Dairies and milk reception labs want to test a set of milk samples without someone standing by. We need an automatic milk sample analyzer for the bench, with a netbook that logs the results.

1. Takes ten samples of 20 ml, at 15 to 25 °C, loaded and removed as one set. Each is mixed just before it is drawn.
2. One result every 90 s, unattended.
3. Our calibration tables use the speed of ultrasound in milk, to 0.1 m/s, and its strength, at two temperatures up to 65 °C.
4. Results appear on a display, on 57 mm paper and on the netbook (290 x 193 mm, 1.4 kg, USB), which stands on the machine.
5. Fits a 600 mm deep bench, 950 mm of free width and 500 mm under a shelf, including plugs, cords and everything that moves.
6. At most 22 kg in all. The measuring part lifts off for calibration by one person: at most 8 kg.
7. A spilled cup must not reach mains parts. The milk's path is rinsed with hot alkali and acid.
8. Whatever comes down into the cups may press on a finger with 5 N at most, and can be lifted by hand with the power off. One key on the front stops all outside motion.
9. Runs on 230 V with standard detachable cords.
10. 100 a year. Parts and labour: 1,500 euros without the netbook. Tooling: 6,000 euros for the whole product.
11. We are a sheet-metal and instrument shop. Our press brake can't fold a lip under 8 mm, or a channel deeper than it is wide. One person assembles.

## Design

**Ninety seconds and one bench**

1. *Time.* Arm up, one cup on and arm down take 60/20 + 40/40 + 60/20 = 7 s. Drawing 20 ml at 1.3 ml/s takes 15 s. Heating takes about 47 s (decision 8). That leaves about 20 s to let the heat even out, measure and print.

2. *Layout.* Analyzer, sampling tower and netbook stand side by side on a base 640 mm wide, and the cups pass in front. The analyzer is a separate box on rubber soles, so it lifts off once its leads and hoses are free.

**Ten cups past one needle**

3. *The rack moves and the arm only rises.* A carousel at 40 mm pitch needs a disc of 40/sin 18° + 37 = 166 mm. In front of the decks, where the rack's step is 60 mm deep, it would bring the depth with cords to about 660 mm. Beside the tower it would fit, but its shaft would come up through the floor that catches the spills. An arm that travels along a fixed rack needs 360 mm more milk hose, which holds 1.8 ml of the last sample, and a trailing stirrer lead. A straight rack in a trough with open ends avoids these.

4. *Stirrer one pitch from the needle.* The next cup is mixed while the present one is drawn. A 9 mm blade at 400 rpm needs about 1.3 µN m (3 x 1030 x 6.7² x 0.009⁵ / 2π), so a 3 mN m can motor has ample margin.

5. *Belt feed.* The travel is eleven pitches, 440 mm. A 2 mm lead screw would have to turn at 1,200 rpm for 40 mm/s. A 20-tooth, 2 mm pulley turns once a second, and one turn is one cup.
   - The rack and milk weigh 0.55 kg at most; at a friction of 0.3 they need 1.6 N. The motor's 0.26 N m on a 6.37 mm radius would give 41 N at standstill; half its current leaves 20 N. I rate the feed at 10 N, 20 N peak.
   - The rack slides on a plastic runner, so the two 8 mm rods carry the carriage, not the cups.
   - A stainless driver reaches over the trough's wall into one notch in the rack. Its 7 mm neck finds the 16.6 mm notch from 4.8 mm either way, and its 16 mm blade centres it to 0.3 mm.
   - The notch is off the middle, in one edge. A rack put down wrongly perches on the driver, about 10 mm high there; if the needle then meets a cup's floor early, the low sensor stays lit.
   - A home flag starts the count. A disc on the idler gives one pulse a cup and shows lost steps, without an encoder.

**A needle that can't press**

6. *The screw lifts and weight lowers.* A Tr8 x 2 screw holds with the power off, so there is no brake. At a stall, with a screw efficiency of 0.3, the motor would give 2π x 0.26 x 0.3/0.002 = 245 N; a quarter of its current leaves 61 N, and I rate the lift at 30 N, 60 N peak. A nut fixed to the arm would press down with all of that. So the slider only lies on an acetal nut plate: downward there is just the arm's 0.3 kg, 3 N, and a hand can raise it unless the bushes jam.
   - At a friction of 0.2 they don't. The needle is 57 mm ahead of the rods and 22 mm aside, 61 mm in all, and the bushes span 30 mm: 2 x 0.2 x 61/30 = 0.81, below 1.
   - Sleeves stop the needle 3 mm above the cup's inner floor. Raised, it clears the brim by 23 mm.
   - The feed's driver wakes only while light reaches the upper sensor, so a dead sensor reads as "arm down".

**Milk outside, mains inside**

7. *Shedding.* The decks' front walls end 9 mm below the top of the trough's rear wall and in front of it, so drips fall into the trough and leave at its ends. The left deck's beam roofs switch and inlet. Its end needs an upstand 2 mm above the deck, too low for the brake, so a strip is welded on. In the analyzer an aluminium wall parts pump and cell from the mains side, and slots in the floor let a leak out.

**The cell**

8. *A heated stainless tube, 8 mm bore, with a piezo disc at each end.* The milk path is 90 - 2 x 7 = 76 mm. A timing step of 55 ps is worth 1530² x 55e-12/0.076 = 0.002 m/s. Milk (15 J/K) and tube (13 J/K) warmed by 50 K take 1,400 J, which is 47 s at 30 W before losses. The discs sit on PPSU seats, sealed by EPDM O-rings. The pump is peristaltic and comes after the cell; of the pump, only the tube touches milk.

**Shells without moulds**

9. *Folded 1.5 mm steel.* Moulded housings would use up the tooling money on their first mould. Laser and brake need none, and pressed-in nuts let one person close each cover from outside. The tower is 62 mm wide and 91 mm deep, beyond the brake, so its right wall is a second piece, welded on.

**How the pieces are made**

- Pan, decks, ribs, tower, yoke and the analyzer's shells except its ABS sides: DC01, laser and brake, powder coated. Motor bracket, pump bracket, belt clamp and cell strap are zinc plated.
- Carriage, rod blocks, lift plates, slider, arm block: milled 6061 aluminium. The two lift plates are one piece, turned over.
- Cell tube, shaft, disc, seats, bushes, feet: turned.
- Rack: powder-coated aluminium top plate, acetal bottom plate, laminate spacers.
- Head case, paper lip, drip tray: nylon powder printing. Keys: resin printing.
- Cups: polypropylene, injection moulded, 0.9 mm wall, 1° draft. At 1,000 a year they are the only pieces that get a mould.
- Bought: motors, pump, printer, display, supplies, sensors, belt, rods, hoses, sealing strip, netbook.

**Leads and hoses**

- The stirrer's lead hangs in a loop of 20 mm radius beside the lift motor and ends in a socket on the yoke, where the stirrer's motor unplugs.
- The left deck's earth lead is 470 mm long, so the deck can be laid aside.
- The base's drivers run only while the analyzer holds one line of the link high. The stop key grounds that line and cuts the heater.

**Order of assembly**

1. Fit out the pan: nuts, feet, inlet, supply, drive board, low rib.
2. Build rods, carriage and end blocks aside; screw them in with idler, motor and belt. Fit the trough.
3. Bolt down the tower casing, then the high rib. Bring the finished lift in from the front and screw it from behind.
4. Tie the leads; close the decks, seal the low lid and put on the cap; fit runner, driver and track cover.
5. Set in the rack; fit needle and stirrer.
6. Build the analyzer's chassis and front separately, join them, and close the sides.
7. Set analyzer and netbook on the base, test the earth, plug in, rinse, and calibrate.

For service, the paper door pulls off its magnets and either side of the analyzer unscrews.

**Check against the brief**

1. Ten samples of 20 ml: met; a cup holds 24 ml to the brim. The rack lifts out at the right end of its travel, but passes the stirrer's plate by only 0.9 mm, less the driver's 0.3 mm of play; the plate's corner must be cut back. Mixing: to be tested with creamed milk.
2. 90 s: not shown. The sum gives 69 s, but leaves out the cell's nuts and seats, and the heat's spread through the milk, which by conduction alone has a time constant of about 20 s. To be worked out, and tested with heat losses; if it is too slow, the bore must be narrower.
3. 0.1 m/s: timing is fine enough; to be tested, as the temperature of the milk, and of the 8.5 mm of PPSU before each disc, will set the real limit; the PPSU's drift must be worked out. Strength: to be tested at both temperatures.
4. Display, paper, netbook: met; the roll is 57 mm wide, and the netbook has about 320 x 248 mm of deck.
5. Space: met. Depth is about 560 mm to the drain hose, width 844 mm over the rack's travel, height 440 mm. The rack overhangs the base by 120 mm on the left and 84 mm on the right, so the bench must stay clear there.
6. Mass: estimated at 19 kg, and about 6 kg for the analyzer; to be weighed.
7. Spills: to be tested. Bare, the low lid's seams would be up to 1.5 mm wide; a foam strip, 10 mm wide and 3 mm thick, covers them at both sides and the rear. The tower has two open slots, and bare 1 mm seams to the decks, so the base supply stands on 4 mm spacers, clear of milk that runs in through them: it lies about 3 mm deep at most, as the floor's vents let the rest out. The spacers cost the supply some cooling through the floor; its temperature under load is to be measured. The wetted materials are chosen for the rinse, but hot alkali ages silicone, so the hoses' life is to be tested; the pump's tube wears and is replaced.
8. Finger: 3 N by weight; to be tested with hose and lead attached. Lifting by hand: to be tested, as the bushes would jam above a friction of about 0.25. Dry nylon can exceed that, so a low-friction grade must be specified. Stop key: to be tested. At full current the rising arm could push with 245 N, or nearly 408 N with a well-greased screw (efficiency just below 0.5, where it would cease to hold), and the rack with up to 41 N as its motor stalls. So resistors on the drive board hold the lift's motor to a quarter of its current and the feed's to half. The arm can still push with 61 to 102 N and the rack with about 20 N, ample for the 3 N and 1.6 N that they need; lost steps and the squeeze on a finger are to be tested, and too hard a squeeze calls for less current or a guard.
9. 230 V, standard cords: met; both inlets are IEC C14.
10. Cost and tooling: not costed; both must be added up against 1,500 and 6,000 euros before release. Folded shells, one mould, steppers without encoders and shared pieces serve them.
11. Brake limits: met, by two welded pieces; the shortest lip is 9 mm. Nose, yoke and rack driver each have one leg longer than their width, which must be folded last.

design.py (build123d, millimetres) builds the pieces and their assembly, and ends with product, the parts list, where each made piece names the folder of its shop programs. Its other words: bodies: what moves as one, the first standing still; joins: how the copies of a body hold; joints: a tree, each at 0 in the pose drawn; after: joints that move first; lifts_off: kept on by its weight, or free to be pulled out; stops: copies that meet at the end of a range; loops: pins that close a linkage; couples: gears, screws, belts and cables; followers: pushed along until they touch; cables: drawn only; order: each copy with the way it comes from, and how far; show: about six seconds of the product at work; along: threaded on before the wire is fixed; yearly: how many are made in a year; spec: the ratings, loads, sizes and flows of such a product; drives: what moves each axis; tools: tool points with their payload; unit: two parts of one bought reducer or screw. Part 1 of 5:

FILE: design.py
"""Automatic milk sample analyzer: an ultrasonic analyzer and a netbook on a transporter with a ten-cup rack and a needle lift."""

import functools
import math

from build123d import *


UP, DOWN, LEFT, RIGHT, FRONT, BACK = (0, 0, 1), (0, 0, -1), (-1, 0, 0), (1, 0, 0), (0, -1, 0), (0, 1, 0)
ON_BASE = (Align.CENTER, Align.CENTER, Align.MIN)

# Sheet metal and fasteners
SHEET = 1.5
FOLD = 2 * SHEET  # outside radius of a bend
LIP = 16  # height of a screwed flange
LIP_HOLE = 9  # its screws, from the outside of the bend
GAP, PLAY = 0.3, 1  # between neighbouring covers: of one sheet, and where several sheets' tolerances add up
COAT = 0.15  # powder on both faces of a sheet, or on both edges of a cut-out
M3, M3_FIT, M3_FREE = 3, 3.4, 3.8  # tapped, clearance in machined pieces, clearance across bends
M4_FIT, M4_FREE = 4.5, 4.8
THREAD = 8  # depth of a blind M3 thread
BRAZE_GAP, SOLDER_GAP = 0.05, 0.1
PITCH = {2: 0.4, 3: 0.5, 4: 0.7}
M3_CLINCH, M4_CLINCH, STANDOFF_HOLE, STUD_HOLE = 4.2, 5.4, 4.2, 4  # holes for self-clinching nuts, standoffs and studs
GROMMET, SMALL_GROMMET = (20, 15, 25, 2), (8, 5, 12, 1.8)  # hole, bore, rim, and the rim's thickness
SINK_D, CROSS_SINK_D = 6.8, 6.3  # take an ISO 10642 and an ISO 7046 M3 head
PIN, PIN_OUT, PIN_FIT, PIN_SLOT = (3, 10), 2, 3.3, 6  # a spring pin locates each block on the floor: in a hole, or a slot of this length
WASHER_T = 0.5
LEAD_IN = 0.4
TIE, TIE_HEAD, TIE_SLOT, TIE_WEB = (2.5, 1), (5, 4.7, 3.6), (3.5, 2), 4  # a cable tie's strap and head; its two slots in a sheet, and the web between them
MAINS_LEAD, SENSOR_LEAD, STIRRER_LEAD = 2.4, 2, 3  # diameters
VENT, VENT_PITCH = (30, 3), 8

# Base; the origin lies on the bench, under the middle of the deck's front wall
HALF = 320
FRONT_Y, REAR_Y = -60, 250
PAN_Z = 21
FLOOR_Z = PAN_Z + SHEET
STEP_Z, DECK_Z, RIM_Z, LIP_Z = 71, 124, 126, 130  # front step, deck, side walls, rear wall
SKIRT_Z = 75  # lower edge of the decks' front walls
RIM_LOW = 119.5  # the left deck's rim hangs down to here, outside the pan's wall
BEAM_Y, WELL_Z = 88, 72  # the left deck drops behind its front beam
EAR_GAP = 27.5  # each deck's front wall ends this far from the tower's middle
SHELF_X, SHELF_Y, SHELF_Z = (-316, -20), 315, 76
SHELF_SCREWS = [(x, 105) for x in (-296, -168, -40)]
FOOT_X, FOOT_Y = 310, (-50, 240)
FOOT_D, FOOT_H, FOOT_NECK, FOOT_BORE, FOOT_SEAT = 30, 8, 16, 9, 9
SOLE, SOLE_SEAT, SOLE_OUT = (18, 10, 1.5), 18.5, 1  # a rubber ring in a recess under every foot
FOOT_PLATE, FOOT_PLATE_T = (-24, 12, -16, 28), 3  # its edges, from the foot's middle
FOOT_PLATE_SCREW = (-14, 20)
TRACK_SCREWS = [(x, -52) for x in (-260, 0, 260)]
TRACK_LIP = 568
LOW_RIB_X, HIGH_RIB_X, RIB_Y = -98.5, 14, (12, 244)
RIB_SCREW_Y, LOW_RIB_TOP_Y, HIGH_RIB_TOP_Y = (22, 232), (108, 232), (20, 232)
CABLE_WAY, TOWER_WAY = (116, 46), (128, 78)  # y and z of the grommets
LEFT_SCREWS, RIGHT_SCREWS = [(115, 63), (221, 63)], [(40, 115), (215, 115)]
INLET_AT, SWITCH_AT, LINK_AT = (52, 51), (15.5, 103), (46, 110)  # y and z on the left wall
INLET_CUT, INLET_SCREWS, SWITCH_CUT = (27.5, 32), 40, (13, 19.2)  # IEC 60320 C14 inlet, 21 x 15 rocker switch
DSUB_CUT, DSUB_SCREWS = (19, 10.5), 25  # DE-9 to IEC 60807
JACK_THREAD, JACK_POST, DSUB_EAR = (2.85, 0.635), 5, 6  # 4-40 UNC; the heights of a jack post and of the plug's ears
BASE_EARTH, DECK_EARTH, TRACK_EARTH = (-290, 100), (-290, 215), (-291, -30)
MAINS_TIE, SENSOR_TIES = (-248.5, 92), [((-272, 44), RIGHT), ((-170, 44), RIGHT), ((303, 10), BACK), ((250, 78), LEFT)]  # on the floor, and the way that the lead runs
BASE_SUPPLY_AT, BASE_SUPPLY = (-220, 175), (99, 82, 37, 31, 5)  # length, width, holes along and across, terminals
SUPPLY_SPACER = (6, 3.2, 4)  # outside, bore, length: milk on the floor lies about 3 deep at most
LID_SEAL = (10, 3)  # width and thickness of the foam strip over the low lid's seams
DRIVE_BOARD, DRIVE_BOARD_AT, BOARD_T, STANDOFF_H = (120, 80), (120, 140), 1.6, 10
BOARD_EDGE, BOARD_R = 5, 2  # screw holes from a board's edges, and its corners
DRIVE_PLUGS = {"feed": (4, -14, 33), "lift": (4, 12, 33), "stirrer": (4, 38, 33), "link": (4, -38, -33),
               "index": (3, -18, -33), "low": (3, -2, -33), "high": (3, 14, -33), "home": (3, 30, -33)}  # ways, x, y
DRIVE_POWER, POWER_PINS = (-40, 32), (3.96, 1.7)  # JST VH: pitch and holes

# Track and rack
TRACK_Y, TRACK_W, TRACK_Z, TRACK_PLAY = -22, 43, 54.5, (2.5, 0.5)  # the play before and behind it in the side walls
TRACK_WALL_Z = 66  # the channel's front wall ends under the cover
LAP_Z, LAP_STEP, LAP_SLOPE = (67, 84), 4, 30  # its rear wall steps back, and rises behind the decks' front walls
RUNNER_T, STRIP_T, STRIP_W = 2, 2, 15
RACK_Z = TRACK_Z + SHEET + RUNNER_T
CUPS, CUP_PITCH = 10, 40
CUP_D, CUP_H, CUP_WALL, CUP_DRAFT, CUP_HOLE = 30, 41, 0.9, 1, 30.5
RACK_X, RACK_L, RACK_W, RACK_R = -41, 404, 37, 10
RACK_BOTTOM_T, SPACER_D, SPACER_H, SPACER_THREAD = 4, 7, 22, 7.5
CUP_XS = [(k - (CUPS - 1) / 2) * CUP_PITCH for k in range(CUPS)]
SPACERS = [(2 * CUP_PITCH * k, 12 if k % 2 else -12) for k in range(-2, 3)]
RACK_NOTCH, NOTCH_PLAY, GATE_HOLE = 7.5, 0.3, 4

# Rack feed
FEED_RANGE = (-197, 243)  # at the right end the whole rack stands clear of the arm, to be changed
ROD_D, ROD_GAP, ROD_Y, ROD_Z = 8, 40, -20, 31
FEED_BUSH_D, LIFT_BUSH_D = 10, 8  # H7 for flanged plain bushes
BLOCK, BLOCK_X = (12, 60, TRACK_Z - FLOOR_Z), (-276, 240)
BLOCK_FEET, BLOCK_TOP, BLOCK_NOTCH = 10, -13, (2, 11, 13)  # screws from the block's middle; y, y and floor of the belt's way
ROD_SEAT = 9.5  # depth of the rods' bores
HOME_Y, HOME_Z = -16.5, 47
CARRIAGE, CARRIAGE_Z, CARRIAGE_RIB = (56, 55, 15.5), 23.5, (9, 4)
CARRIAGE_NOSE = (4, 4)  # the rib stands this far forward, and this high over the cover's screws
BELT_GROOVE = (6.4, 1)  # a quarter less deep than the belt is thick
BELT_Y, BELT_W, PULLEY_Z, PULLEY_TEETH = -13.5, 6, 44.75, 20  # GT2 belt
IDLER_X, MOTOR_X, MOTOR_Y = -298, 272, 6
BELT_BACK, BELT_LAND, BELT_TOOTH = 0.38, 0.25, 0.7
DRIVER_X, DRIVER_Y, DRIVER_NECK, DRIVER_BLADE = -CUP_PITCH, -36, 7, 16  # the blade stands between two cups; its back, and the widths
DRIVER_Z = (35, 44, 56, 64, 68.5)  # edges of the foot and of the arm that clears the end block, and the neck's top
DRIVER_FOOT, DRIVER_SCREWS = (-28, 16), [(x, 39.5) for x in (-20, 10)]
CLAMP, CLAMP_SCREWS = (24, 18), [(x, y) for x in (-7, 7) for y in (-5.5, 5.5)]
BRACKET_T, BRACKET_FOOT, BRACKET_SCREWS = 2, 22, [(x, -14) for x in (-12, 12)]
IDLER_BLOCK, IDLER_Y, IDLER_FEET, IDLER_PINS = (22, 18, 33.25), 12.5, 6, 11
BEARING, BEARING_FLANGE, BEARING_SEAT = (5, 16, 5), (18, 1), 16.01  # F625, a slip fit in an H7 bore
BEARING_SPACER = (7.5, 5.1, 10.2)  # outside, bore, length: it leaves the pair 0.2 of end play on the block
PULLEY_Y, PULLEY_L = -2, 16
DISC_D, DISC_T, DISC_Y, DISC_HUB, DISC_NOSE, DISC_SCREW, INDEX_R, INDEX_D = 29, 1.5, 4, 13, 8, 3, 11, 2
SHAFT_HEAD, SHAFT_L, SHAFT_SEAT, SHAFT_END = (8, 2), 49.5, 5.006, 4.98  # m5 in the bearings, free in disc and pulley
SENSOR_HOLES, SENSOR_STANDOFF = 19, 3
FLAG_T, FLAG_L, FLAG_H, FLAG_FOOT, FLAG_SCREWS = 1, 16, 11, 10, [(x, -6.5) for x in (-4, 4)]
FLAG_X = 19.5  # from the carriage's middle
NEMA, NEMA_HOLES, NEMA_PILOT = 42.3, 31, 22  # NEMA 17 flange
NEMA_SEAT = NEMA_PILOT + 0.1

# Tower and lift; x from the tower's middle
TOWER_X, TOWER_W, TOWER_Y, TOWER_Z = -36, 62, (9, 100), 264
TOWER_WALL_Z = (FLOOR_Z + FOLD + SHEET, TOWER_Z - FOLD)
TOWER_FEET = [(x, y) for x in (-40, 40) for y in (28, 82)]
TOWER_TABS, TOWER_TAB, TAB_PLAY = (-15, 15), 10, 0.3  # they locate it in the floor
CAP_H, CAP_BACK, CAP_SCREW_Z, CAP_PLAY = 9, 14, 255, 0.6
PANEL_W, PANEL_Y, PANEL_Z, PANEL_SCREW_Y = 44, (11, 25), (109, 260), 19.5
APRON_Z, APRON_PLAY = 103, 0.5  # below this the panel slopes forward, into line with the decks' front walls
LOOP_TIE = (-21.5, 90)  # x and z on the rear wall: the fixed end of the stirrer lead's loop
LIFT_STROKE = 60
LIFT_PLATE, LIFT_PLATE_Y, LIFT_PLATE_Z, LIFT_PLATE_SCREW = (40.5, 84.5, 8), 14, (112, 234), 12
LIFT_ROD_SEAT, VANE_NOTCH = 6.5, (13, 19)
LIFT_ROD_D, LIFT_ROD_X, LIFT_ROD_Y, LIFT_SCREW_Y = 6, 13, 35, 60
SLIDER_W, SLIDER_TAIL, SLIDER_Y, SLIDER_Z, SLIDER_H, SLIDER_R, SLIDER_BORE = 50.5, 26, (27, 49, 81.5), 141, 30, 6, 12
NUT_BORE, NUT_SCREWS = 10.4, 16
NUT_PLATE, NUT_PLATE_Y, NUT_PLATE_Z, NUT_PLATE_PLAY = (38, 44, 8), 28, 132, 0.3
SLEEVE = (10, 6.2, 12)  # hard stop: outside, bore, length
LIFT_SENSOR_Z, VANE_Z = (125, 180), (122, 183)  # the vane's ends with the arm down
YOKE_W, YOKE_Y, YOKE_Z, YOKE_SCREWS = 54, (1.5, 50), (128, 177), [(44, 148), (44, 165)]

# Arm; x from the tower's middle
NEEDLE_X, NEEDLE_D, NEEDLE_Z, NEEDLE_R, NEEDLE_OUT = -22, 3, (66, 181), 9, 27
STIRRER_X = NEEDLE_X + CUP_PITCH
ARM_X, ARM_Z, ARM_H = (-27, 6.5), 149, 12
ARM_FACE = TRACK_Y + NEEDLE_D / 2
ARM_SCREW_X, JAW_SCREW_X, TAB_SCREW_X = (-9.5, -20.5), -15.5, 0.5
JAW_X, JAW_Y, SLIT, SLIT_X = -7, -26.5, 1, -25.5
STIRRER_Z, TAB_X = 143, (-6, 6)
YOKE_SOCKET, YOKE_CUT, YOKE_PLUG = (15, 150), (7, 13), (4.4, 10.4)  # for the stirrer's lead
YOKE_TIE, YOKE_EAR = (56, 159), (14, 18)  # y and z of the loop's moving end, on an ear of the left leg
P_CLIP, P_CLIP_SCREW = (10, 1.2, 9.5, 14.5, 4.4), 0.5  # width, thickness, from the lead to its screw and to its end, and its hole; the screw's x
STIRRER_PLATE = [(-6, -23.5), (-6, -36), (21, -36), (35.5, -16), (31, -9), (14, -9), (8.5, -14), (8.5, -23.5)]
CAN_D, CAN_H, CAN_EARS, CAN_TURN, CAN_SHAFT = 20, 18.5, 28, 35, 2
COUPLING, COUPLING_Z, COUPLING_SCREW = (6, 10), 130.5, 7.5
STIR_ROD_D, STIR_ROD_Z = 2.5, (73, 135.5)
BLADE, BLADE_T, BLADE_Z = (9, 13), 0.8, 67

# Analyzer; the origin lies on the deck, under the middle of its nose
ANALYZER_AT, ANALYZER_TURN = (-192, 32, DECK_Z), 3
CASE_W, CASE_D, CASE_Z, CASE_TOP, CHEEK_T = 200, 340, 12, 296, 4
INNER = CASE_W / 2 - CHEEK_T
WALL_Y, BACK_Y = 92, CASE_D - 1
PAD_D, PAD_BORE, PAD_SEAT, PADS = 24, 6.5, 7, [(x, y) for y in (20, 262) for x in (-82, 82)]
NOSE_Y, NOSE_Z, NOSE_R, NOSE_LIP, NOSE_SCREWS = 3, 42, 16.5, 27, [(x, 13) for x in (-66, 66)]
COVER_SCREWS = [(x, WALL_Y + LIP_HOLE) for x in (-60, 30)]
CHEEK_LOW = [(y, CASE_Z + LIP_HOLE) for y in (60, 300)] + [(BACK_Y - LIP_HOLE, 160)]  # into the chassis
CHEEK_HIGH = [(y, CASE_TOP - LIP_HOLE) for y in (130, 300)] + [(WALL_Y + LIP_HOLE, 120)]  # into the cover
LEAN = 7  # of the fascia, the cheeks and the head
FASCIA_X, FASCIA_Y, FASCIA_L = (-95.5, 0), 30, 139
FASCIA_MID = sum(FASCIA_X) / 2
FASCIA_TAB, FASCIA_NOTCH = 14, (70, 138)  # the tabs leave this height free for the printer
MAGNET, MAGNETS = (10, 2), [(x, z) for x in (FASCIA_X[0] + 8.5, FASCIA_X[1] - 8.5) for z in (56, 160)]
PAPER_SLOT, PAPER_SLOT_AT, PAPER_W, ROLL_D, ROLL_AT = (67, 16), 48.5, 57, 30, (70, 112)
PAPER_T = 0.2
PAPER_LIP, PAPER_LIP_AT, PAPER_LIP_SCREW = (84, 7, 9), 109.5, 35
PRINTER, PRINTER_Z, PRINTER_SCREW = (76, 48, 60), 104, 22
HEAD_Y, HEAD_Z, HEAD_L, HEAD_WALL, HEAD_FACE = 40, 182, 135, 2.5, 3.5
HEAD_SCREWS = [(x, z) for x in (-70, 70) for z in (189, 287)]
HEAD_WAY, INSERT = (-10, 240), (4, 6)
OVERLAY, OVERLAY_T, OVERLAY_DEEP, FILM_T = (174, 114), 0.3, 1, 0.15
KEY, KEY_PITCH, KEY_X, KEY_H, KEY_PLAY, KEY_STEM = 15, 17.5, -53, 4.3, 0.4, 3.8
KEY_CROWN = (6, 0.6)  # its flat top, and how far it falls toward the corners
KEY_BOSSES, KEY_BOSS, KEY_BOSS_HOLE = 9, (1.6, 1.5), 1.8  # under each switch
KEY_SOCKET = (4.1, 2.9)  # 0.7 deeper than the switch's head reaches
KEYS = [(i * KEY_PITCH, j * KEY_PITCH) for j in (1, 0, -1) for i in (-1, 0, 1)]
KEY_BOARD, KEY_BOARD_DEEP, KEY_PLUG = (62, 72), 10.1, (10, 0, -31)
KEY_SCREWS = [(x, y) for x in (-26, 26) for y in (-31, 31)]
DISPLAY_AT, WINDOW, VIEW, DISPLAY_HOLES, BEZEL, DISPLAY_DEEP = (32, -1), (78, 26), (77, 25.2), (93, 55), (96.8, 39.5, 7.6), 11  # 2004 display module; there is room for a bezel 9.5 high
INTAKE_X = 52
HOOD_W, HOOD_Y, HOOD_Z, HOOD_SCREW, HOOD_R = 86, 46, (150, 161, 179), 32, 3
GUARD_W, GUARD_Y, GUARD_Z, WING = 37, 74, (49, 160), (16, 12, 66)  # the wings' length, flare and top
GUARD_SCREWS = [(INTAKE_X - 8.5, 146), (INTAKE_X + 8.5, 146), (INTAKE_X, 88)]
PIPE_D, PIPE_Y, PIPE_Z, PIPE_R, TUBE_WALL = 4, (70, 110), (101, 168), 12, 0.5
BUSH_D, BUSH_PITCH, BUSH_FLANGE, BUSH_L, BUSH_RELIEF = 8, 1, (12, 3), 10, (6.6, 1.5)  # M8 x 1
UNION, UNION_Z, UNION_BORE, SPIGOT, SPIGOT_ROOT = (7.5, 14), 77, 2.2, 7, 0.6
TRAY, TRAY_AT, TRAY_DEEP, TRAY_RIM, TRAY_WALL, TRAY_TAB = (90, 50), (48, 63), 5, 4, 1.5, (30, 5)

# Inside the analyzer
CASE_SUPPLY_AT, CASE_SUPPLY = (180, 95), (129, 97, 52.5, 38.5, 7)  # y and z on the splash wall
SPLASH_X, SPLASH_TOP, SPLASH_FOOT, SPLASH_TAB = -4.5, [(250, 215), (270, 165)], (112, 330), (30, 100)  # its wet face; its top falls to pass under the main board
SPLASH_FEET, SPLASH_REAR = [(SPLASH_X - LIP_HOLE, y) for y in (130, 300)], (SPLASH_X - LIP_HOLE, 85)
DRAIN_AT, FLOOR_VENT_AT = (55, 292), (-60, 150)  # the drain slots lie beyond the shelf, over the bench
CASE_EARTH, COVER_EARTH = (-45, 290), (-60, 225)
REAR_INLET, REAR_SWITCH, REAR_LINK, REAR_USB = (-62, 70), (-62, 118), (-25, 142), (-25, 116)
USB_CUT, USB_A, USB_B = (14, 13), (12, 4.5), (8, 7.3)  # the socket's cut-out, and the plugs' shells
MAIN_BOARD, MAIN_BOARD_AT = (150, 100), (0, 220)
MAIN_PLUGS = {"link": (4, -40, -43), "usb": (4, -22, -43), "pump": (4, -4, -43), "thermistor": (2, 30, -43), "send": (2, 44, -43),
              "receive": (2, 58, -43), "printer": (4, -52, 43), "keys": (10, -24, 43), "display": (10, 10, 43)}
MAIN_POWER, HEATER_POWER = (-57, -42), (14, -42)
CELL_AT = (35, 322.5, 95)
CELL_D, CELL_BORE, CELL_L, PORT_Z, PORT_L, PORT_IN = 10, 8, 90, 36.5, 30, 4
CELL_END, CELL_PITCH, CELL_THREAD, CELL_WAIST = 12, 0.75, 4.5, (63, 66.5)  # M12 x 0.75; the thin part's length, without and with its ramps
SEAL, GLAND, GLAND_DEEP = (7.5, 1), (9.5, 1.4), 5.2  # O-ring, squeezed by a fifth; the diameter and width of its room, and the counterbore's depth
SEAT_D, SEAT_T, SEAT_SPIGOT, SEAT_PLAY, PIEZO = 10.8, 2.5, 7, 0.1, (8, 1)
CELL_NUT, CELL_NUT_BORE, CELL_NUT_THREAD, CELL_NUT_LIP = (14, 8), 11.2, 5.2, (9, 1.5)  # across flats and height; the lip's hole and thickness
HEATER_T, HEATER_L, HEATER_FUSE, THERMISTOR = 0.3, 62, (3.2, 10), (6, 5)
FOAM, FOAM_T, FOAM_WINDOW = (38, 124), (10, 10), (24, 110)
CELL_WAYS = [(PORT_Z, 5.5, PIPE_D), (23, SMALL_GROMMET[0], 12.5), (52, SMALL_GROMMET[0], 12.5)]  # from the middle, in the box, in the foam: ports, heater and thermistor, piezo leads
BOX_T, STRAP_W, STRAP_FOOT = 1, 16, 15
BOX = (FOAM[0] + 4 * BOX_T, FOAM[1] + 4 * BOX_T, 2 * FOAM_T[0] + FOAM_T[1] + BOX_T)
STRAP_SCREW = BOX[0] / 2 + 10
PUMP_AT, PUMP_EARS, PUMP_TUBE, PUMP_PLANE = (60, 150, 56), 29, 14, 11
PUMP_TAIL, COUPLER = 34, (7, 2, 2.2)  # the tube's ends, from the pump's axis; the collar's diameter and width, and the bore, of the coupler in each
PUMP_BRACKET, PUMP_FEET = (76, 80, 30), [(-20, -18), (-20, 18)]
WASTE_AT, WASTE_L = (PUMP_AT[0] + PUMP_PLANE, PUMP_AT[2] - PUMP_TUBE), 36
HOSE_D, HOSE_BORE, SLEEVE_L, PUSH_ON = 6.4, 3.2, 18, 8  # the 4 mm spigots stretch its bore by a quarter
CLIP = (6, 0.6, 5)  # a spring clip on each hose end: bore, band and width

# Netbook; the origin lies on the deck, under its front left corner
NETBOOK_AT, NETBOOK_TURN, NETBOOK = (-3, 10, DECK_Z), 1, (290, 193)
NETBOOK_Z, LID, LID_LEAN, SCREEN = (3, 8, 18, 22), (189, 7), 12, (257, 144)
SCREEN_FOOT = 18
TOUCH_X, CHIN, SEAM_Z = 129, (55, 3), 15.6  # the touch pad's middle, the bulge before it, and the seam between the shells
USB_Y, USB_Z = (131, 158), 13


# Features that many pieces share

def place(point, way=UP, across=None):
    """A location at point, with its z along way."""
    return Location(Plane(point, x_dir=across, z_dir=way))


def slab(xs, ys, zs, mode=Mode.ADD):
    """A block between two values on each axis."""
    with Locations((min(xs), min(ys), min(zs))):
        Box(abs(xs[1] - xs[0]), abs(ys[1] - ys[0]), abs(zs[1] - zs[0]), align=Align.MIN, mode=mode)


def both(size, middle=0):
    return middle - size / 2, middle + size / 2


def corners(dx, dy, x=0, y=0):
    return [(x + i * dx / 2, y + j * dy / 2) for i in (-1, 1) for j in (-1, 1)]


def on_z(points, z):
    return [(x, y, z) for x, y in points]


def on_y(points, y):
    return [(x, y, z) for x, z in points]


def on_x(points, x):
    return [(x, y, z) for y, z in points]


def holes(points, way, d, depth=SHEET, mouth=0):
    """Plain holes that run from the points along way, with a 90 degree mouth of that diameter."""
    with Locations(*[place(p, way) for p in points]):
        Cylinder(d / 2, depth, align=ON_BASE, mode=Mode.SUBTRACT)
        if mouth:
            Cone(mouth / 2, d / 2, (mouth - d) / 2, align=ON_BASE, mode=Mode.SUBTRACT)


def drilled(points, way, d, depth):
    """Blind holes that end in the drill's point."""
    holes(points, way, d, depth)
    with Locations(*[place(Vector(p) + Vector(way) * depth, way) for p in points]):
        Cone(d / 2, 0, 0.3 * d, align=ON_BASE, mode=Mode.SUBTRACT)


def tapped(points, way, depth=THREAD):
    """Blind M3 threads, drilled three pitches deeper."""
    drilled(points, way, M3 - PITCH[M3], depth + 3 * PITCH[M3])
    holes(points, way, M3, depth)


def windows(points, way, across, size, radius=1, depth=SHEET):
    """Rectangular cut-outs that run from the points along way."""
    with BuildSketch() as window:
        if radius >= size[1] / 2:
            SlotOverall(*size)
        else:
            RectangleRounded(*size, radius)
    with Locations(*[place(p, way, across) for p in points]):
        add(Solid.extrude(window.face(), (0, 0, depth)), mode=Mode.SUBTRACT)


def outline(plane, points):
    """A sketch on plane through the points (a, b) or (a, b, corner radius)."""
    with BuildSketch() as shape:
        Polygon(*[p[:2] for p in points], align=None)
        for p in points:
            if len(p) > 2:
                fillet(shape.vertices().sort_by_distance((p[0], p[1], 0))[0], p[2])
    face = shape.face()
    return plane * (face if face.normal_at().Z > 0 else -face)


def bent(plane, points, t=SHEET):
    """The section of a bent sheet. The points (a, b) or (a, b, inside radius) follow one face; the metal lies to their left."""
    line = [Vector(p[0], p[1]) for p in points]
    ways = [(b - a).normalized() for a, b in zip(line, line[1:])]
    lefts = [Vector(-w.Y, w.X) for w in ways]
    back = [p + (a + b) * (t / (1 + a.dot(b))) for p, a, b in zip(line, [lefts[0], *lefts], [*lefts, lefts[-1]])]
    near, far = [(p.X, p.Y) for p in line], [(p.X, p.Y) for p in back]
    for k in range(1, len(line) - 1):
        r = points[k][2] if len(points[k]) > 2 else t
        outside = ways[k - 1].cross(ways[k]).Z > 0
        near[k], far[k] = (*near[k], r + t * outside), (*far[k], r + t * (not outside))
    return outline(plane, near + far[::-1])


def along_x(points, xs, t=SHEET):
    """A bent sheet whose section lies in y and z."""
    extrude(bent(Plane.YZ.offset(xs[0]), points, t), xs[1] - xs[0], dir=RIGHT)


def along_y(points, ys, t=SHEET):
    """A bent sheet whose section lies in x and z."""
    extrude(bent(Plane.XZ.offset(-ys[0]), points, t), ys[1] - ys[0], dir=BACK)


def along_z(points, zs, t=SHEET):
    """A bent sheet whose section lies in x and y."""
    extrude(bent(Plane.XY.offset(zs[0]), points, t), zs[1] - zs[0], dir=UP)


def flange(corner, inward, rise, length, height=LIP, t=SHEET, ears=0):
    """A flange with its reliefs. corner: the middle of its outside edge; inward: into the wall that carries it; ears widen it past the bend."""
    frame = Plane(corner, x_dir=inward, z_dir=Vector(inward).cross(Vector(rise)))
    with Locations(frame):
        slab((-t, 3 * t), (0, t), both(length + 2 * t), Mode.SUBTRACT)
    extrude(bent(frame, [(0, height), (0, 0), (3 * t, 0)], t), length / 2, both=True)
    if ears:
        with Locations(frame):
            slab((0, t), (2.5 * t, height), both(length + 2 * ears))


def turned(points):
    """A solid of revolution about z through the points (radius, z)."""
    revolve(outline(Plane.XZ, points), Axis.Z)


def tube(points, radius, d, bore):
    """A tube along the points, with bends of that radius."""
    with BuildLine() as path:
        FilletPolyline(*points, radius=radius) if len(points) > 2 else Line(*points)
    with BuildSketch(Plane(points[0], z_dir=Vector(points[1]) - Vector(points[0]))) as ring:
        Circle(d / 2)
        Circle(bore / 2, mode=Mode.SUBTRACT)
    sweep(ring.sketch, path.wire())


def tie_slots(where):
    """Two slots for a cable tie. The lead runs along the location's x, and the sheet lies under it."""
    with Locations(where):
        windows([(0, y, 0) for y in both(TIE_WEB + TIE_SLOT[1])], DOWN, RIGHT, TIE_SLOT, 0.5)


def board_holes(size):
    return corners(size[0] - 2 * BOARD_EDGE, size[1] - 2 * BOARD_EDGE)


def shifted(points, x, y):
    return [(a + x, b + y) for a, b in points]


def coated(size):
    """A cut-out that has this size once it is powder coated."""
    return [v + COAT for v in size]


# Places that several pieces share

FEET = [(x, y) for y in FOOT_Y for x in (-FOOT_X, FOOT_X)]
FOOT_SCREWS = [(x + math.copysign(FOOT_PLATE_SCREW[0], -x), y + math.copysign(FOOT_PLATE_SCREW[1], -y)) for x, y in FEET]
RIB_FEET = [(x, y) for x in (LOW_RIB_X - LIP_HOLE, HIGH_RIB_X + LIP_HOLE) for y in RIB_SCREW_Y]
LOW_RIB_TOP = [(LOW_RIB_X - LIP_HOLE, y) for y in LOW_RIB_TOP_Y]
HIGH_RIB_TOP = [(HIGH_RIB_X + SHEET - LIP_HOLE, y) for y in HIGH_RIB_TOP_Y]
BLOCK_SCREWS = [(x, ROD_Y + y) for x in BLOCK_X for y in (-BLOCK_FEET, BLOCK_FEET)]
CHANNEL_SCREWS = [(x, ROD_Y + BLOCK_TOP) for x in BLOCK_X]
IDLER_SCREWS = [(IDLER_X + x, IDLER_Y + IDLER_BLOCK[1] / 2) for x in (-IDLER_FEET, IDLER_FEET)]
FLOOR_PINS = [(x, ROD_Y) for x in BLOCK_X] + [(IDLER_X, y) for y in both(IDLER_PINS, IDLER_Y + IDLER_BLOCK[1] / 2)]
LAP_RISE = LAP_STEP / math.tan(math.radians(LAP_SLOPE))
FLOOR_TIES = [place((*at, FLOOR_Z), UP, way) for at, way in [(MAINS_TIE, BACK), *SENSOR_TIES]]
LOOP_TIES = [place((SHEET - YOKE_W / 2, *YOKE_TIE), RIGHT, DOWN), place((LOOP_TIE[0], TOWER_Y[1] - SHEET, LOOP_TIE[1]), FRONT, UP)]
INDEX_Y = DISC_Y + DISC_T / 2
BASE_INLET_SCREWS = [(y, INLET_AT[1]) for y in both(INLET_SCREWS, INLET_AT[0])]
CASE_INLET_SCREWS = [(x, REAR_INLET[1]) for x in both(INLET_SCREWS, REAR_INLET[0])]
CASE_FLOOR, CASE_REAR, CASE_FRONT = CASE_Z + SHEET, BACK_Y - SHEET, WALL_Y + SHEET  # the sheets' inner faces
BASE_SUPPLY_SCREWS = corners(2 * BASE_SUPPLY[3], 2 * BASE_SUPPLY[2], *BASE_SUPPLY_AT)
CASE_SUPPLY_SCREWS = corners(2 * CASE_SUPPLY[2], 2 * CASE_SUPPLY[3], *CASE_SUPPLY_AT)
CARRIAGE_TOP = CARRIAGE_Z + CARRIAGE[2]
CARRIAGE_FRONT = ROD_Y - CARRIAGE[1] / 2 - CARRIAGE_NOSE[0]
CARRIAGE_CLAMP = shifted(CLAMP_SCREWS, 0, BELT_Y - ROD_Y)
CARRIAGE_FLAG = [(FLAG_X + x, HOME_Y - y) for x, y in FLAG_SCREWS]
LIFT_RODS = [(x, LIFT_ROD_Y) for x in (-LIFT_ROD_X, LIFT_ROD_X)]
LIFT_MOTOR_SCREWS = corners(NEMA_HOLES, NEMA_HOLES, 0, LIFT_SCREW_Y)
PLATE_MIDDLES = [z + LIFT_PLATE[2] / 2 for z in LIFT_PLATE_Z]
PLATE_SCREWS = [(x, z) for z in PLATE_MIDDLES for x in (-LIFT_PLATE_SCREW, LIFT_PLATE_SCREW)]
CAP_SCREWS = [(x, CAP_SCREW_Z) for x in (-18, 18)]
LIFT_SENSOR_SCREWS = [(x, z) for z in LIFT_SENSOR_Z for x in both(SENSOR_HOLES)]
NUT_HOLES = [(x, LIFT_SCREW_Y) for x in both(NUT_SCREWS)]
SLIDER_FLAG = [(-y, SLIDER_H / 2 + x) for x, y in FLAG_SCREWS]
ARM_MID = ARM_Z + ARM_H / 2
CAN_SCREWS = [(STIRRER_X + r * math.cos(math.radians(CAN_TURN)), TRACK_Y + r * math.sin(math.radians(CAN_TURN))) for r in both(CAN_EARS)]
HOOD_SCREWS = [(INTAKE_X + x, PIPE_Z[1]) for x in (-HOOD_SCREW, HOOD_SCREW)]
PRINTER_SCREWS = [(FASCIA_MID + x, PRINTER_Z) for x in (-PRINTER_SCREW, PRINTER_SCREW)]
STRAP_SCREWS = [(CELL_AT[0] + x, CELL_AT[2]) for x in (-STRAP_SCREW, STRAP_SCREW)]
SIN, COS, TAN = (f(math.radians(LEAN)) for f in (math.sin, math.cos, math.tan))
FASCIA = Plane((FASCIA_MID, FASCIA_Y, NOSE_Z + 0.5), x_dir=RIGHT, z_dir=(0, -COS, SIN))
FACE = Plane((0, HEAD_Y + SIN * HEAD_L / 2, HEAD_Z + COS * HEAD_L / 2), x_dir=RIGHT, z_dir=(0, -COS, SIN))


# The base

def make_bottom_pan():
    """Floor, side walls and rear wall in one; the side walls are notched for the track, and the left one ends under the deck's beam."""
    start, end = FRONT_Y + FOLD, REAR_Y - FOLD
    with BuildPart() as pan:
        along_y([(-HALF, RIM_Z), (-HALF, PAN_Z), (HALF, PAN_Z), (HALF, RIM_Z)], (start, end))
        for side in (-1, 1):
            slab((side * HALF, side * (HALF - SHEET)), (end, REAR_Y - SHEET - GAP), (PAN_Z + FOLD + 1, RIM_Z))
        flange((0, REAR_Y, PAN_Z), FRONT, UP, 2 * (HALF - FOLD - SHEET), LIP_Z - PAN_Z, ears=FOLD + SHEET)
        before, behind, edge = TRACK_Y - TRACK_W / 2 - TRACK_PLAY[0], TRACK_Y + TRACK_W / 2 + TRACK_PLAY[1], SHEET + GAP
        lap = [(behind, LAP_Z[0]), (behind + LAP_STEP, LAP_Z[0] + LAP_RISE), (behind + LAP_STEP, LAP_Z[1] + PLAY), (edge, LAP_Z[1] + PLAY)]
        notch = [(start, STEP_Z - SHEET), (before, STEP_Z - SHEET), (before, TRACK_Z), (behind, TRACK_Z), *lap]
        under_beam = [(edge, DECK_Z - SHEET, FOLD), (BEAM_Y - edge, DECK_Z - SHEET, 2), (BEAM_Y - edge, RIM_LOW - GAP), (BEAM_Y, RIM_LOW - GAP),
                      (BEAM_Y, WELL_Z), (REAR_Y, WELL_Z), (REAR_Y, LIP_Z)]
        extrude(outline(Plane.YZ.offset(HALF), [*notch, (edge, RIM_Z, FOLD), (10, RIM_Z), (10, LIP_Z), (start, LIP_Z)]), SHEET, dir=LEFT, mode=Mode.SUBTRACT)
        extrude(outline(Plane.YZ.offset(-HALF), [*notch, *under_beam, (start, LIP_Z)]), SHEET, dir=RIGHT, mode=Mode.SUBTRACT)
        # floor
        holes(on_z(FEET, PAN_Z), UP, M4_CLINCH)
        holes([(*BASE_EARTH, PAN_Z)], UP, STUD_HOLE)
        holes(on_z(shifted(board_holes(DRIVE_BOARD), *DRIVE_BOARD_AT), PAN_Z), UP, STANDOFF_HOLE)
        holes(on_z(FOOT_SCREWS + TRACK_SCREWS, PAN_Z), UP, M3_CLINCH)
        holes(on_z(RIB_FEET + BLOCK_SCREWS + IDLER_SCREWS + BASE_SUPPLY_SCREWS, PAN_Z), UP, M3_FREE)
        holes(on_z(shifted(TOWER_FEET, TOWER_X, 0), PAN_Z), UP, M4_FREE)
        windows([(TOWER_X + x, TOWER_Y[1] - SHEET / 2, PAN_Z) for x in TOWER_TABS], UP, RIGHT, (TOWER_TAB + 2 * TAB_PLAY, SHEET + 2 * TAB_PLAY), TAB_PLAY)
        holes(on_z(FLOOR_PINS[::2], PAN_Z), UP, PIN_FIT)
        for pin, way in zip(FLOOR_PINS[1::2], (RIGHT, BACK)):
            windows([(*pin, PAN_Z)], UP, way, (PIN_SLOT, PIN_FIT), PIN_FIT)
        windows(on_z(shifted(BRACKET_SCREWS, MOTOR_X, MOTOR_Y), PAN_Z), UP, RIGHT, (12, M3_FIT), M3_FIT)  # the motor slides in these to tighten the belt
        windows([(x, 150 + k * VENT_PITCH, PAN_Z) for x in (-150, 215) for k in range(8)], UP, RIGHT, VENT, VENT[1])
        for where in FLOOR_TIES:
            tie_slots(where)
        # left wall
        windows([(-HALF, *INLET_AT)], RIGHT, BACK, INLET_CUT)
        holes(on_x(BASE_INLET_SCREWS, -HALF), RIGHT, M3_CLINCH)
        windows([(-HALF, *SWITCH_AT)], RIGHT, BACK, coated(SWITCH_CUT), 0.4)
        windows([(-HALF, *LINK_AT)], RIGHT, BACK, DSUB_CUT, 2)
        holes([(-HALF, y, LINK_AT[1]) for y in both(DSUB_SCREWS, LINK_AT[0])], RIGHT, 3.2)
        holes([(-HALF, y, PULLEY_Z) for y in both(SENSOR_HOLES, INDEX_Y)], RIGHT, STANDOFF_HOLE)
        holes(on_x(LEFT_SCREWS, -HALF), RIGHT, M3_FREE)
        # right and rear walls
        holes(on_x(RIGHT_SCREWS, HALF), LEFT, M3_FREE)
        holes(on_y(SHELF_SCREWS, REAR_Y), FRONT, M3_CLINCH)
        windows([(x + k * VENT_PITCH, REAR_Y, z) for x, z in ((-256, 48), (84, 90)) for k in range(10)], FRONT, UP, VENT, VENT[1])
    return pan.part


def make_track_cover():
    """The front step; it roofs the channel's front wall, and its lower lip is screwed under the pan."""
    low, edge = PAN_Z - SHEET, TRACK_Y - TRACK_W / 2 + SHEET
    with BuildPart() as cover:
        along_x([(edge, STEP_Z), (FRONT_Y, STEP_Z), (FRONT_Y, low), (FRONT_Y + LIP, low)], (-HALF, HALF))
        for side in (-1, 1):  # room for the foot plates
            slab((side * TRACK_LIP / 2, side * HALF), (FRONT_Y, 0), (low, low + FOLD + 1), Mode.SUBTRACT)
        holes(on_z(TRACK_SCREWS, low), UP, M3_FREE)
    return cover.part


def make_track_channel():
    """The trough that the rack runs in. The decks and the tower's panel drip into it, and its floor is closed, so spills run out at its open ends, clear of the drive."""
    front, back = both(TRACK_W, TRACK_Y)
    with BuildPart() as channel:
        along_x([(front, TRACK_WALL_Z), (front, TRACK_Z), (back, TRACK_Z), (back, LAP_Z[0]), (back + LAP_STEP, LAP_Z[0] + LAP_RISE), (back + LAP_STEP, LAP_Z[1])], (-HALF, HALF))
        holes(on_z(CHANNEL_SCREWS, TRACK_Z), UP, M3_FREE)
        holes([(*TRACK_EARTH, TRACK_Z)], UP, STUD_HOLE)
    return channel.part


def make_runner():
    """The rack slides on it"""
    with BuildPart() as runner:
        Box(2 * HALF, TRACK_W - 2 * FOLD - 1, RUNNER_T, align=ON_BASE)
        holes(on_z(shifted(CHANNEL_SCREWS, 0, -TRACK_Y), 0), UP, 7, RUNNER_T)
    return runner.part


def make_track_strip():
    with BuildPart() as strip:
        with BuildSketch():
            RectangleRounded(2 * HALF, STRIP_W, 1)
        extrude(amount=STRIP_T)
    return strip.part


def make_left_deck():
    """A beam for the analyzer's front feet, and a low lid over the supply. The beam lies on the pan's wall, and roofs switch and inlet."""
    wall, tower = SHEET - HALF, TOWER_X - TOWER_W / 2
    with BuildPart() as deck:
        along_x([(REAR_Y - SHEET - GAP, WELL_Z), (BEAM_Y, WELL_Z), (BEAM_Y, DECK_Z), (0, DECK_Z), (0, SKIRT_Z)], (wall + GAP, TOWER_X - EAR_GAP))
        along_x([(BEAM_Y, RIM_LOW), (BEAM_Y, DECK_Z), (0, DECK_Z), (0, SKIRT_Z)], (-HALF, wall + GAP))
        slab((tower - PLAY, 0), (TOWER_Y[0] - PLAY, REAR_Y), (WELL_Z - SHEET, DECK_Z), Mode.SUBTRACT)
        flange((wall, (BEAM_Y + REAR_Y) / 2, WELL_Z), RIGHT, DOWN, 136)
        holes(on_x(LEFT_SCREWS, wall), RIGHT, M3_CLINCH)
        holes([(*DECK_EARTH, WELL_Z)], DOWN, STUD_HOLE)
        holes(on_z(LOW_RIB_TOP, WELL_Z), DOWN, M3_FREE)
    return deck.part


def make_deck_rim():
    """An upstand on the beam's left end, which turns spills away from the mains parts below. It is too low for the brake and is welded on"""
    with BuildPart() as rim:
        extrude(outline(Plane.YZ, [(0, RIM_LOW, 1), (BEAM_Y, RIM_LOW, 1), (BEAM_Y, RIM_Z, FOLD), (0, RIM_Z, FOLD)]), SHEET, dir=LEFT)
    return rim.part


def make_right_deck():
    """The netbook's table; it reaches round behind the tower."""
    wall, back = HALF - SHEET, REAR_Y - SHEET - GAP
    (left, right), behind = both(TOWER_W, TOWER_X), TOWER_Y[1] + PLAY
    with BuildPart() as deck:
        along_x([(back, DECK_Z), (0, DECK_Z), (0, SKIRT_Z)], (left, wall - GAP))
        slab((left, TOWER_X + EAR_GAP), (0, TOWER_Y[0]), (SKIRT_Z, DECK_Z), Mode.SUBTRACT)
        slab((left, right + PLAY), (TOWER_Y[0] - PLAY, behind), (SKIRT_Z, DECK_Z), Mode.SUBTRACT)
        flange((left, (behind + back) / 2, DECK_Z), RIGHT, DOWN, back - behind, DECK_Z - WELL_Z)
        flange((wall, (12 + back) / 2, DECK_Z), LEFT, DOWN, back - 12)
        holes(on_x(RIGHT_SCREWS, wall), LEFT, M3_CLINCH)
        holes(on_z(HIGH_RIB_TOP, DECK_Z), DOWN, M3_FREE)
    return deck.part


def make_low_rib():
    """Carries the left deck: its tall end stands under the beam"""
    top, step = WELL_Z - SHEET, BEAM_Y - 2 * FOLD
    with BuildPart() as rib:
        along_y([(-LIP, FLOOR_Z), (0, FLOOR_Z), (0, DECK_Z - SHEET)], RIB_Y)
        slab((-LIP, 0), (step, RIB_Y[1]), (top - FOLD - SHEET, DECK_Z), Mode.SUBTRACT)
        flange((0, (step + 10 + RIB_Y[1]) / 2, top), DOWN, LEFT, RIB_Y[1] - step - 10)
        holes([(-LIP_HOLE, y, FLOOR_Z) for y in RIB_SCREW_Y], UP, M3_CLINCH)
        holes([(-LIP_HOLE, y, top) for y in LOW_RIB_TOP_Y], DOWN, M3_CLINCH)
        holes([(0, *CABLE_WAY)], LEFT, GROMMET[0])
    return rib.part


def make_high_rib():
    """Carries the right deck"""
    top = DECK_Z - SHEET
    with BuildPart() as rib:
        along_y([(SHEET - LIP, top - SHEET), (0, top - SHEET), (0, FLOOR_Z), (LIP, FLOOR_Z)], RIB_Y)
        holes([(LIP_HOLE, y, FLOOR_Z) for y in RIB_SCREW_Y], UP, M3_CLINCH)
        holes([(SHEET - LIP_HOLE, y, top) for y in HIGH_RIB_TOP_Y], DOWN, M3_CLINCH)
        holes([(0, *CABLE_WAY), (0, *TOWER_WAY)], RIGHT, GROMMET[0])
    return rib.part


def make_rear_shelf():
    """Carries the analyzer's rear feet."""
    with BuildPart() as shelf:
        along_x([(SHELF_Y, DECK_Z - 14), (SHELF_Y, DECK_Z), (REAR_Y, DECK_Z), (REAR_Y, SHELF_Z)], SHELF_X)
        holes(on_y(SHELF_SCREWS, REAR_Y), BACK, M3_FREE)
    return shelf.part


def make_foot_plate():
    x0, x1, y0, y1 = FOOT_PLATE
    with BuildPart() as plate:
        extrude(outline(Plane.XY, [(x0, y0, 3), (x1, y0, 3), (x1, y1, 3), (x0, y1, 3)]), FOOT_PLATE_T)
        holes([(0, 0, 0)], UP, M4_FIT, FOOT_PLATE_T)
        holes([(*FOOT_PLATE_SCREW, 0)], UP, M3_FREE, FOOT_PLATE_T)
    return plate.part


def make_base_foot():
    low, top = SOLE_OUT, PAN_Z - FOOT_PLATE_T
    with BuildPart() as foot:
        turned([(0, low), (FOOT_D / 2 - 1, low), (FOOT_D / 2, low + 1), (FOOT_D / 2, FOOT_H - 1), (FOOT_D / 2 - 1, FOOT_H), (FOOT_NECK / 2, FOOT_H), (FOOT_NECK / 2, top), (0, top)])
        holes([(0, 0, 0)], UP, M4_FIT, top)
        holes([(0, 0, 0)], UP, FOOT_BORE, FOOT_SEAT)
        holes([(0, 0, 0)], UP, SOLE_SEAT, SOLE[2])
    return foot.part


def board(size, points, d, power=()):
    with BuildPart() as bare:
        with BuildSketch():
            RectangleRounded(*size, BOARD_R)
        extrude(amount=BOARD_T)
        holes(on_z(points, 0), UP, d, BOARD_T)
        for x, y in power:
            holes([(pin, y, 0) for pin in both(POWER_PINS[0], x)], UP, POWER_PINS[1], BOARD_T)
    return bare.part


def make_drive_board():
    return board(DRIVE_BOARD, board_holes(DRIVE_BOARD), 3.2, [DRIVE_POWER])


# The rack feed

def make_end_block():
    """Both rods stop in its bores, and it carries the track; the belt runs through its notch."""
    t, w, h = BLOCK
    rods = [(y, ROD_Z - FLOOR_Z) for y in both(ROD_GAP)]
    with BuildPart() as block:
        Box(t, w, h, align=ON_BASE)
        extrude(outline(Plane.YZ, [(BLOCK_NOTCH[0], h), (BLOCK_NOTCH[0], BLOCK_NOTCH[2], 3.5), (BLOCK_NOTCH[1], BLOCK_NOTCH[2], 3.5), (BLOCK_NOTCH[1], h)]), t, both=True, mode=Mode.SUBTRACT)
        holes(on_x(rods, t / 2), LEFT, ROD_D, ROD_SEAT, ROD_D + 2 * LEAD_IN)
        for side in (-1, 1):
            holes([(0, side * w / 2, ROD_Z - FLOOR_Z)], (0, -side, 0), M3, (w - ROD_GAP) / 2)
        tapped([(0, y, 0) for y in (-BLOCK_FEET, BLOCK_FEET)], UP)
        drilled([(0, 0, 0)], UP, PIN[0], PIN[1] - PIN_OUT)
        tapped([(0, BLOCK_TOP, h)], DOWN)
    return block.part


def make_home_block():
    """The end block's mirror image, which also carries the home switch."""
    with BuildPart() as block:
        add(mirror(make_end_block(), Plane.YZ, mode=Mode.PRIVATE))
        holes([(-BLOCK[0] / 2, y, HOME_Z - FLOOR_Z) for y in both(SENSOR_HOLES, HOME_Y)], RIGHT, M3, BLOCK[0])
    return block.part


def make_carriage():
    """Slides on the rods in four bushes; the belt is clamped into the groove in its top, and the rack's driver is screwed to its front rib."""
    (length, w, h), (rib, rise) = CARRIAGE, CARRIAGE_RIB
    with BuildPart() as carriage:
        Box(length, w, h, align=ON_BASE)
        slab(both(length), (CARRIAGE_FRONT - ROD_Y, rib - w / 2), (CARRIAGE_NOSE[1], h + rise))
        for side in (-1, 1):
            holes([(side * length / 2, y, ROD_Z - CARRIAGE_Z) for y in both(ROD_GAP)], (-side, 0, 0), FEED_BUSH_D, length, FEED_BUSH_D + 2 * LEAD_IN)
        slab(both(length), both(BELT_GROOVE[0], BELT_Y - ROD_Y), (h - BELT_GROOVE[1], h), Mode.SUBTRACT)
        tapped(on_z(CARRIAGE_CLAMP + CARRIAGE_FLAG, h), DOWN)
        tapped(on_y(shifted(DRIVER_SCREWS, 0, -CARRIAGE_Z), CARRIAGE_FRONT - ROD_Y), BACK)
    return carriage.part

def make_rack_driver():
    """Reaches over the channel's front wall, under the cover. Its narrow neck finds the rack's notch, and the flared blade below centres and drives the rack."""
    bottom, foot, under, over, top = DRIVER_Z
    (left, right), (first, last), (start, end) = both(DRIVER_NECK, DRIVER_X), both(DRIVER_BLADE, DRIVER_X), DRIVER_FOOT
    root, tip = top - FOLD, RACK_Z + 0.5
    flare = root - (DRIVER_BLADE - DRIVER_NECK) / 2
    plate = [(left, over), (left, under, 2), (start, under, 1.5), (start, bottom, 2), (end, bottom, 2), (end, foot, 2), (DRIVER_SCREWS[0][0], over, 5)]
    blade = [(left, root), (first, flare), (first, tip, 0.5), (last, tip, 0.5), (last, flare), (right, root)]
    with BuildPart() as driver:
        along_x([(DRIVER_Y, tip), (DRIVER_Y, top), (CARRIAGE_FRONT - SHEET, top), (CARRIAGE_FRONT - SHEET, over)], (left, right))
        extrude(outline(Plane.XZ.offset(-CARRIAGE_FRONT), plate), SHEET, dir=FRONT)
        extrude(outline(Plane.XZ.offset(-DRIVER_Y), blade), SHEET, dir=FRONT)
        holes(on_y(DRIVER_SCREWS, CARRIAGE_FRONT), FRONT, M3_FIT)
    return driver.part


def make_belt_clamp():
    with BuildPart() as clamp:
        with BuildSketch():
            RectangleRounded(*CLAMP, 2)
        extrude(amount=BRACKET_T)
        holes(on_z(CLAMP_SCREWS, 0), UP, M3_FIT, BRACKET_T)
    return clamp.part


def make_flag(blade=both(FLAG_L)):
    """Its blade breaks the beam of a slotted sensor."""
    with BuildPart() as flag:
        along_x([(-FLAG_FOOT, 0), (FLAG_T / 2, 0), (FLAG_T / 2, FLAG_H)], both(FLAG_L), FLAG_T)
        slab(blade, both(FLAG_T), (3 * FLAG_T, FLAG_H))
        holes(on_z(FLAG_SCREWS, 0), UP, M3_FIT, FLAG_T)
    return flag.part


def make_motor_bracket():
    axis = PULLEY_Z - FLOOR_Z
    with BuildPart() as bracket:
        along_x([(-BRACKET_FOOT, 0), (0, 0), (0, axis + NEMA / 2)], both(42), BRACKET_T)
        holes([(0, 0, axis)], FRONT, NEMA_PILOT + 0.3, BRACKET_T)
        holes(on_y(corners(NEMA_HOLES, NEMA_HOLES, 0, axis), 0), FRONT, M3_FIT, BRACKET_T)
        holes(on_z(BRACKET_SCREWS, 0), UP, M3_CLINCH, BRACKET_T)
    return bracket.part


def make_idler_block():
    """A flanged bearing slides into each end of its bore."""
    w, t, h = IDLER_BLOCK
    with BuildPart() as block:
        Box(w, t, h, align=ON_BASE)
        for side in (-1, 1):
            holes([(0, side * t / 2, PULLEY_Z - FLOOR_Z)], (0, -side, 0), BEARING_SEAT, t, BEARING[1] + 2 * LEAD_IN)
        tapped([(x, 0, 0) for x in (-IDLER_FEET, IDLER_FEET)], UP)
        drilled([(0, y, 0) for y in both(IDLER_PINS)], UP, PIN[0], PIN[1] - PIN_OUT)
    return block.part


def make_bearing_spacer():
    """Stands between the inner rings, so that no pressing force passes through the balls."""
    outside, bore, length = BEARING_SPACER
    with BuildPart() as spacer:
        Cylinder(outside / 2, length, align=ON_BASE)
        holes([(0, 0, 0)], UP, bore, length)
    return spacer.part


def make_idler_shaft():
    (head, t), seat, r, step = SHAFT_HEAD, SHAFT_SEAT / 2, SHAFT_END / 2, BEARING_SPACER[2] + 2 * BEARING[2]
    with BuildPart() as shaft:
        turned([(0, -t), (head / 2, -t), (head / 2, 0), (seat, 0), (seat, step), (r, step + LEAD_IN), (r, SHAFT_L - LEAD_IN), (r - LEAD_IN, SHAFT_L), (0, SHAFT_L)])
    return shaft.part


def make_index_disc():
    """Turns once for each cup, and shows lost steps. It sits at any angle: cups are counted from the home flag, and each homing run notes where its hole passes."""
    length, start = IDLER_Y - BEARING_FLANGE[1] - PULLEY_Y, DISC_Y - PULLEY_Y
    with BuildPart() as disc:
        turned([(0, 0), (DISC_HUB / 2, 0), (DISC_HUB / 2, start), (DISC_D / 2, start), (DISC_D / 2, start + DISC_T), (DISC_NOSE / 2, start + DISC_T), (DISC_NOSE / 2, length), (0, length)])
        holes([(0, 0, length)], DOWN, BEARING[0], length, BEARING[0] + 2 * LEAD_IN)
        holes([(0, DISC_HUB / 2, DISC_SCREW)], FRONT, M3, DISC_HUB / 2)
        holes([(INDEX_R, 0, start)], UP, INDEX_D, DISC_T)
    return disc.part


# The rack

def make_rack_top_plate():
    with BuildPart() as plate:
        with BuildSketch():
            RectangleRounded(RACK_L, RACK_W, RACK_R)
            with GridLocations(CUP_PITCH, 0, CUPS, 1):
                Circle(CUP_HOLE / 2, mode=Mode.SUBTRACT)
            with Locations(*SPACERS):
                Circle(M3_FIT / 2, mode=Mode.SUBTRACT)
        extrude(amount=SHEET)
    return plate.part


def make_rack_bottom_plate():
    """The driver's blade stands in the one notch in its front edge, so the rack goes down in one place and one way round only."""
    with BuildPart() as plate:
        with BuildSketch():
            RectangleRounded(RACK_L, RACK_W, RACK_R)
            with Locations((DRIVER_X, -RACK_W / 2)):
                RectangleRounded(DRIVER_BLADE + 2 * NOTCH_PLAY, 2 * RACK_NOTCH, 1, mode=Mode.SUBTRACT)
            with GridLocations(CUP_PITCH, 0, CUPS, 1):  # room for each cup's gate mark
                Circle(GATE_HOLE / 2, mode=Mode.SUBTRACT)
        extrude(amount=RACK_BOTTOM_T)
        holes(on_z(SPACERS, 0), UP, M3_FIT, RACK_BOTTOM_T, SINK_D)
    return plate.part


def make_rack_spacer():
    with BuildPart() as spacer:
        Cylinder(SPACER_D / 2, SPACER_H, align=ON_BASE)
        holes([(0, 0, 0)], UP, M3 - PITCH[M3], SPACER_H)
        holes([(0, 0, 0)], UP, M3, SPACER_THREAD)
        holes([(0, 0, SPACER_H)], DOWN, M3, SPACER_THREAD)
    return spacer.part


def make_cup():
    """24 ml to the brim."""
    slope = math.tan(math.radians(CUP_DRAFT))
    top, low = CUP_D / 2, CUP_D / 2 - slope * CUP_H
    with BuildPart() as cup:
        turned([(0, 0), (low, 0, 1.5), (top, CUP_H), (top - CUP_WALL, CUP_H), (low - CUP_WALL + slope, 1, 0.6), (0, 1)])
    return cup.part


# The tower and its lift

def tower_foot(side):
    flange((side * (TOWER_W / 2 - SHEET), 55, FLOOR_Z), UP, (side, 0, 0), 74, 19)
    holes([(x, y, FLOOR_Z) for x, y in TOWER_FEET if x * side > 0], UP, M4_CLINCH)


def make_tower_side():
    """The right wall is welded on at the rear corner, as the whole U is too deep for the brake"""
    with BuildPart() as side:
        slab((TOWER_W / 2 - SHEET, TOWER_W / 2), TOWER_Y, TOWER_WALL_Z)
        tower_foot(1)
    return side.part


def make_tower_casing():
    """The tower's back and left wall: it stands on the pan and rises through the deck."""
    half, (front, back) = TOWER_W / 2, TOWER_Y
    with BuildPart() as casing:
        along_z([(half - SHEET, back), (-half, back), (-half, front)], TOWER_WALL_Z)
        tower_foot(-1)
        for left, right in (both(TOWER_TAB, x) for x in TOWER_TABS):
            extrude(outline(Plane.XZ.offset(-back), [(left, TOWER_WALL_Z[0]), (left, PAN_Z, 1), (right, PAN_Z, 1), (right, TOWER_WALL_Z[0])]), SHEET, dir=FRONT)
        holes([(0, back, TOWER_WAY[1])], FRONT, GROMMET[0])
        holes(on_y(PLATE_SCREWS, back), FRONT, M3_FREE)
        holes(on_y(CAP_SCREWS, back), FRONT, M3_CLINCH)
        holes(on_y(LIFT_SENSOR_SCREWS, back), FRONT, STANDOFF_HOLE)
        tie_slots(LOOP_TIES[1])
    return casing.part


def make_tower_cap():
    half, front, back = TOWER_W / 2 + SHEET + CAP_PLAY, TOWER_Y[0] - SHEET - CAP_PLAY, TOWER_Y[1] + SHEET
    inset = FOLD + SHEET
    with BuildPart() as cap:
        slab((FOLD - half, half - FOLD), (front + FOLD, back - FOLD), (TOWER_Z - SHEET, TOWER_Z))
        for side in (-1, 1):
            flange((side * half, (front + back) / 2, TOWER_Z), (-side, 0, 0), DOWN, back - front - 2 * inset, CAP_H, ears=FOLD - 0.5)
        flange((0, front, TOWER_Z), BACK, DOWN, 2 * (half - inset), CAP_H, ears=inset)
        flange((0, back, TOWER_Z), FRONT, DOWN, 2 * (half - inset), CAP_BACK, ears=inset)
        holes(on_y(CAP_SCREWS, back), FRONT, M3_FREE)
    return cap.part


def make_tower_panel():
    """Closes the tower's front between the two openings, and ties the lift plates. Its apron fills the gap between the decks, and sheds splashes into the track."""
    half, (front, back), neck = PANEL_W / 2, PANEL_Y, PANEL_Z[0] - SHEET
    with BuildPart() as panel:
        along_z([(-half, back), (-half, front), (half, front), (half, back)], PANEL_Z)
        slab((FOLD - half, half - FOLD), (front, front + SHEET), (neck, PANEL_Z[0]))
        along_x([(front, neck), (front, APRON_Z), (0, APRON_Z - front), (0, SKIRT_Z)], both(2 * (EAR_GAP - APRON_PLAY)))
        holes([(-half, PANEL_SCREW_Y, z) for z in PLATE_MIDDLES], RIGHT, M3_FREE, PANEL_W)
    return panel.part
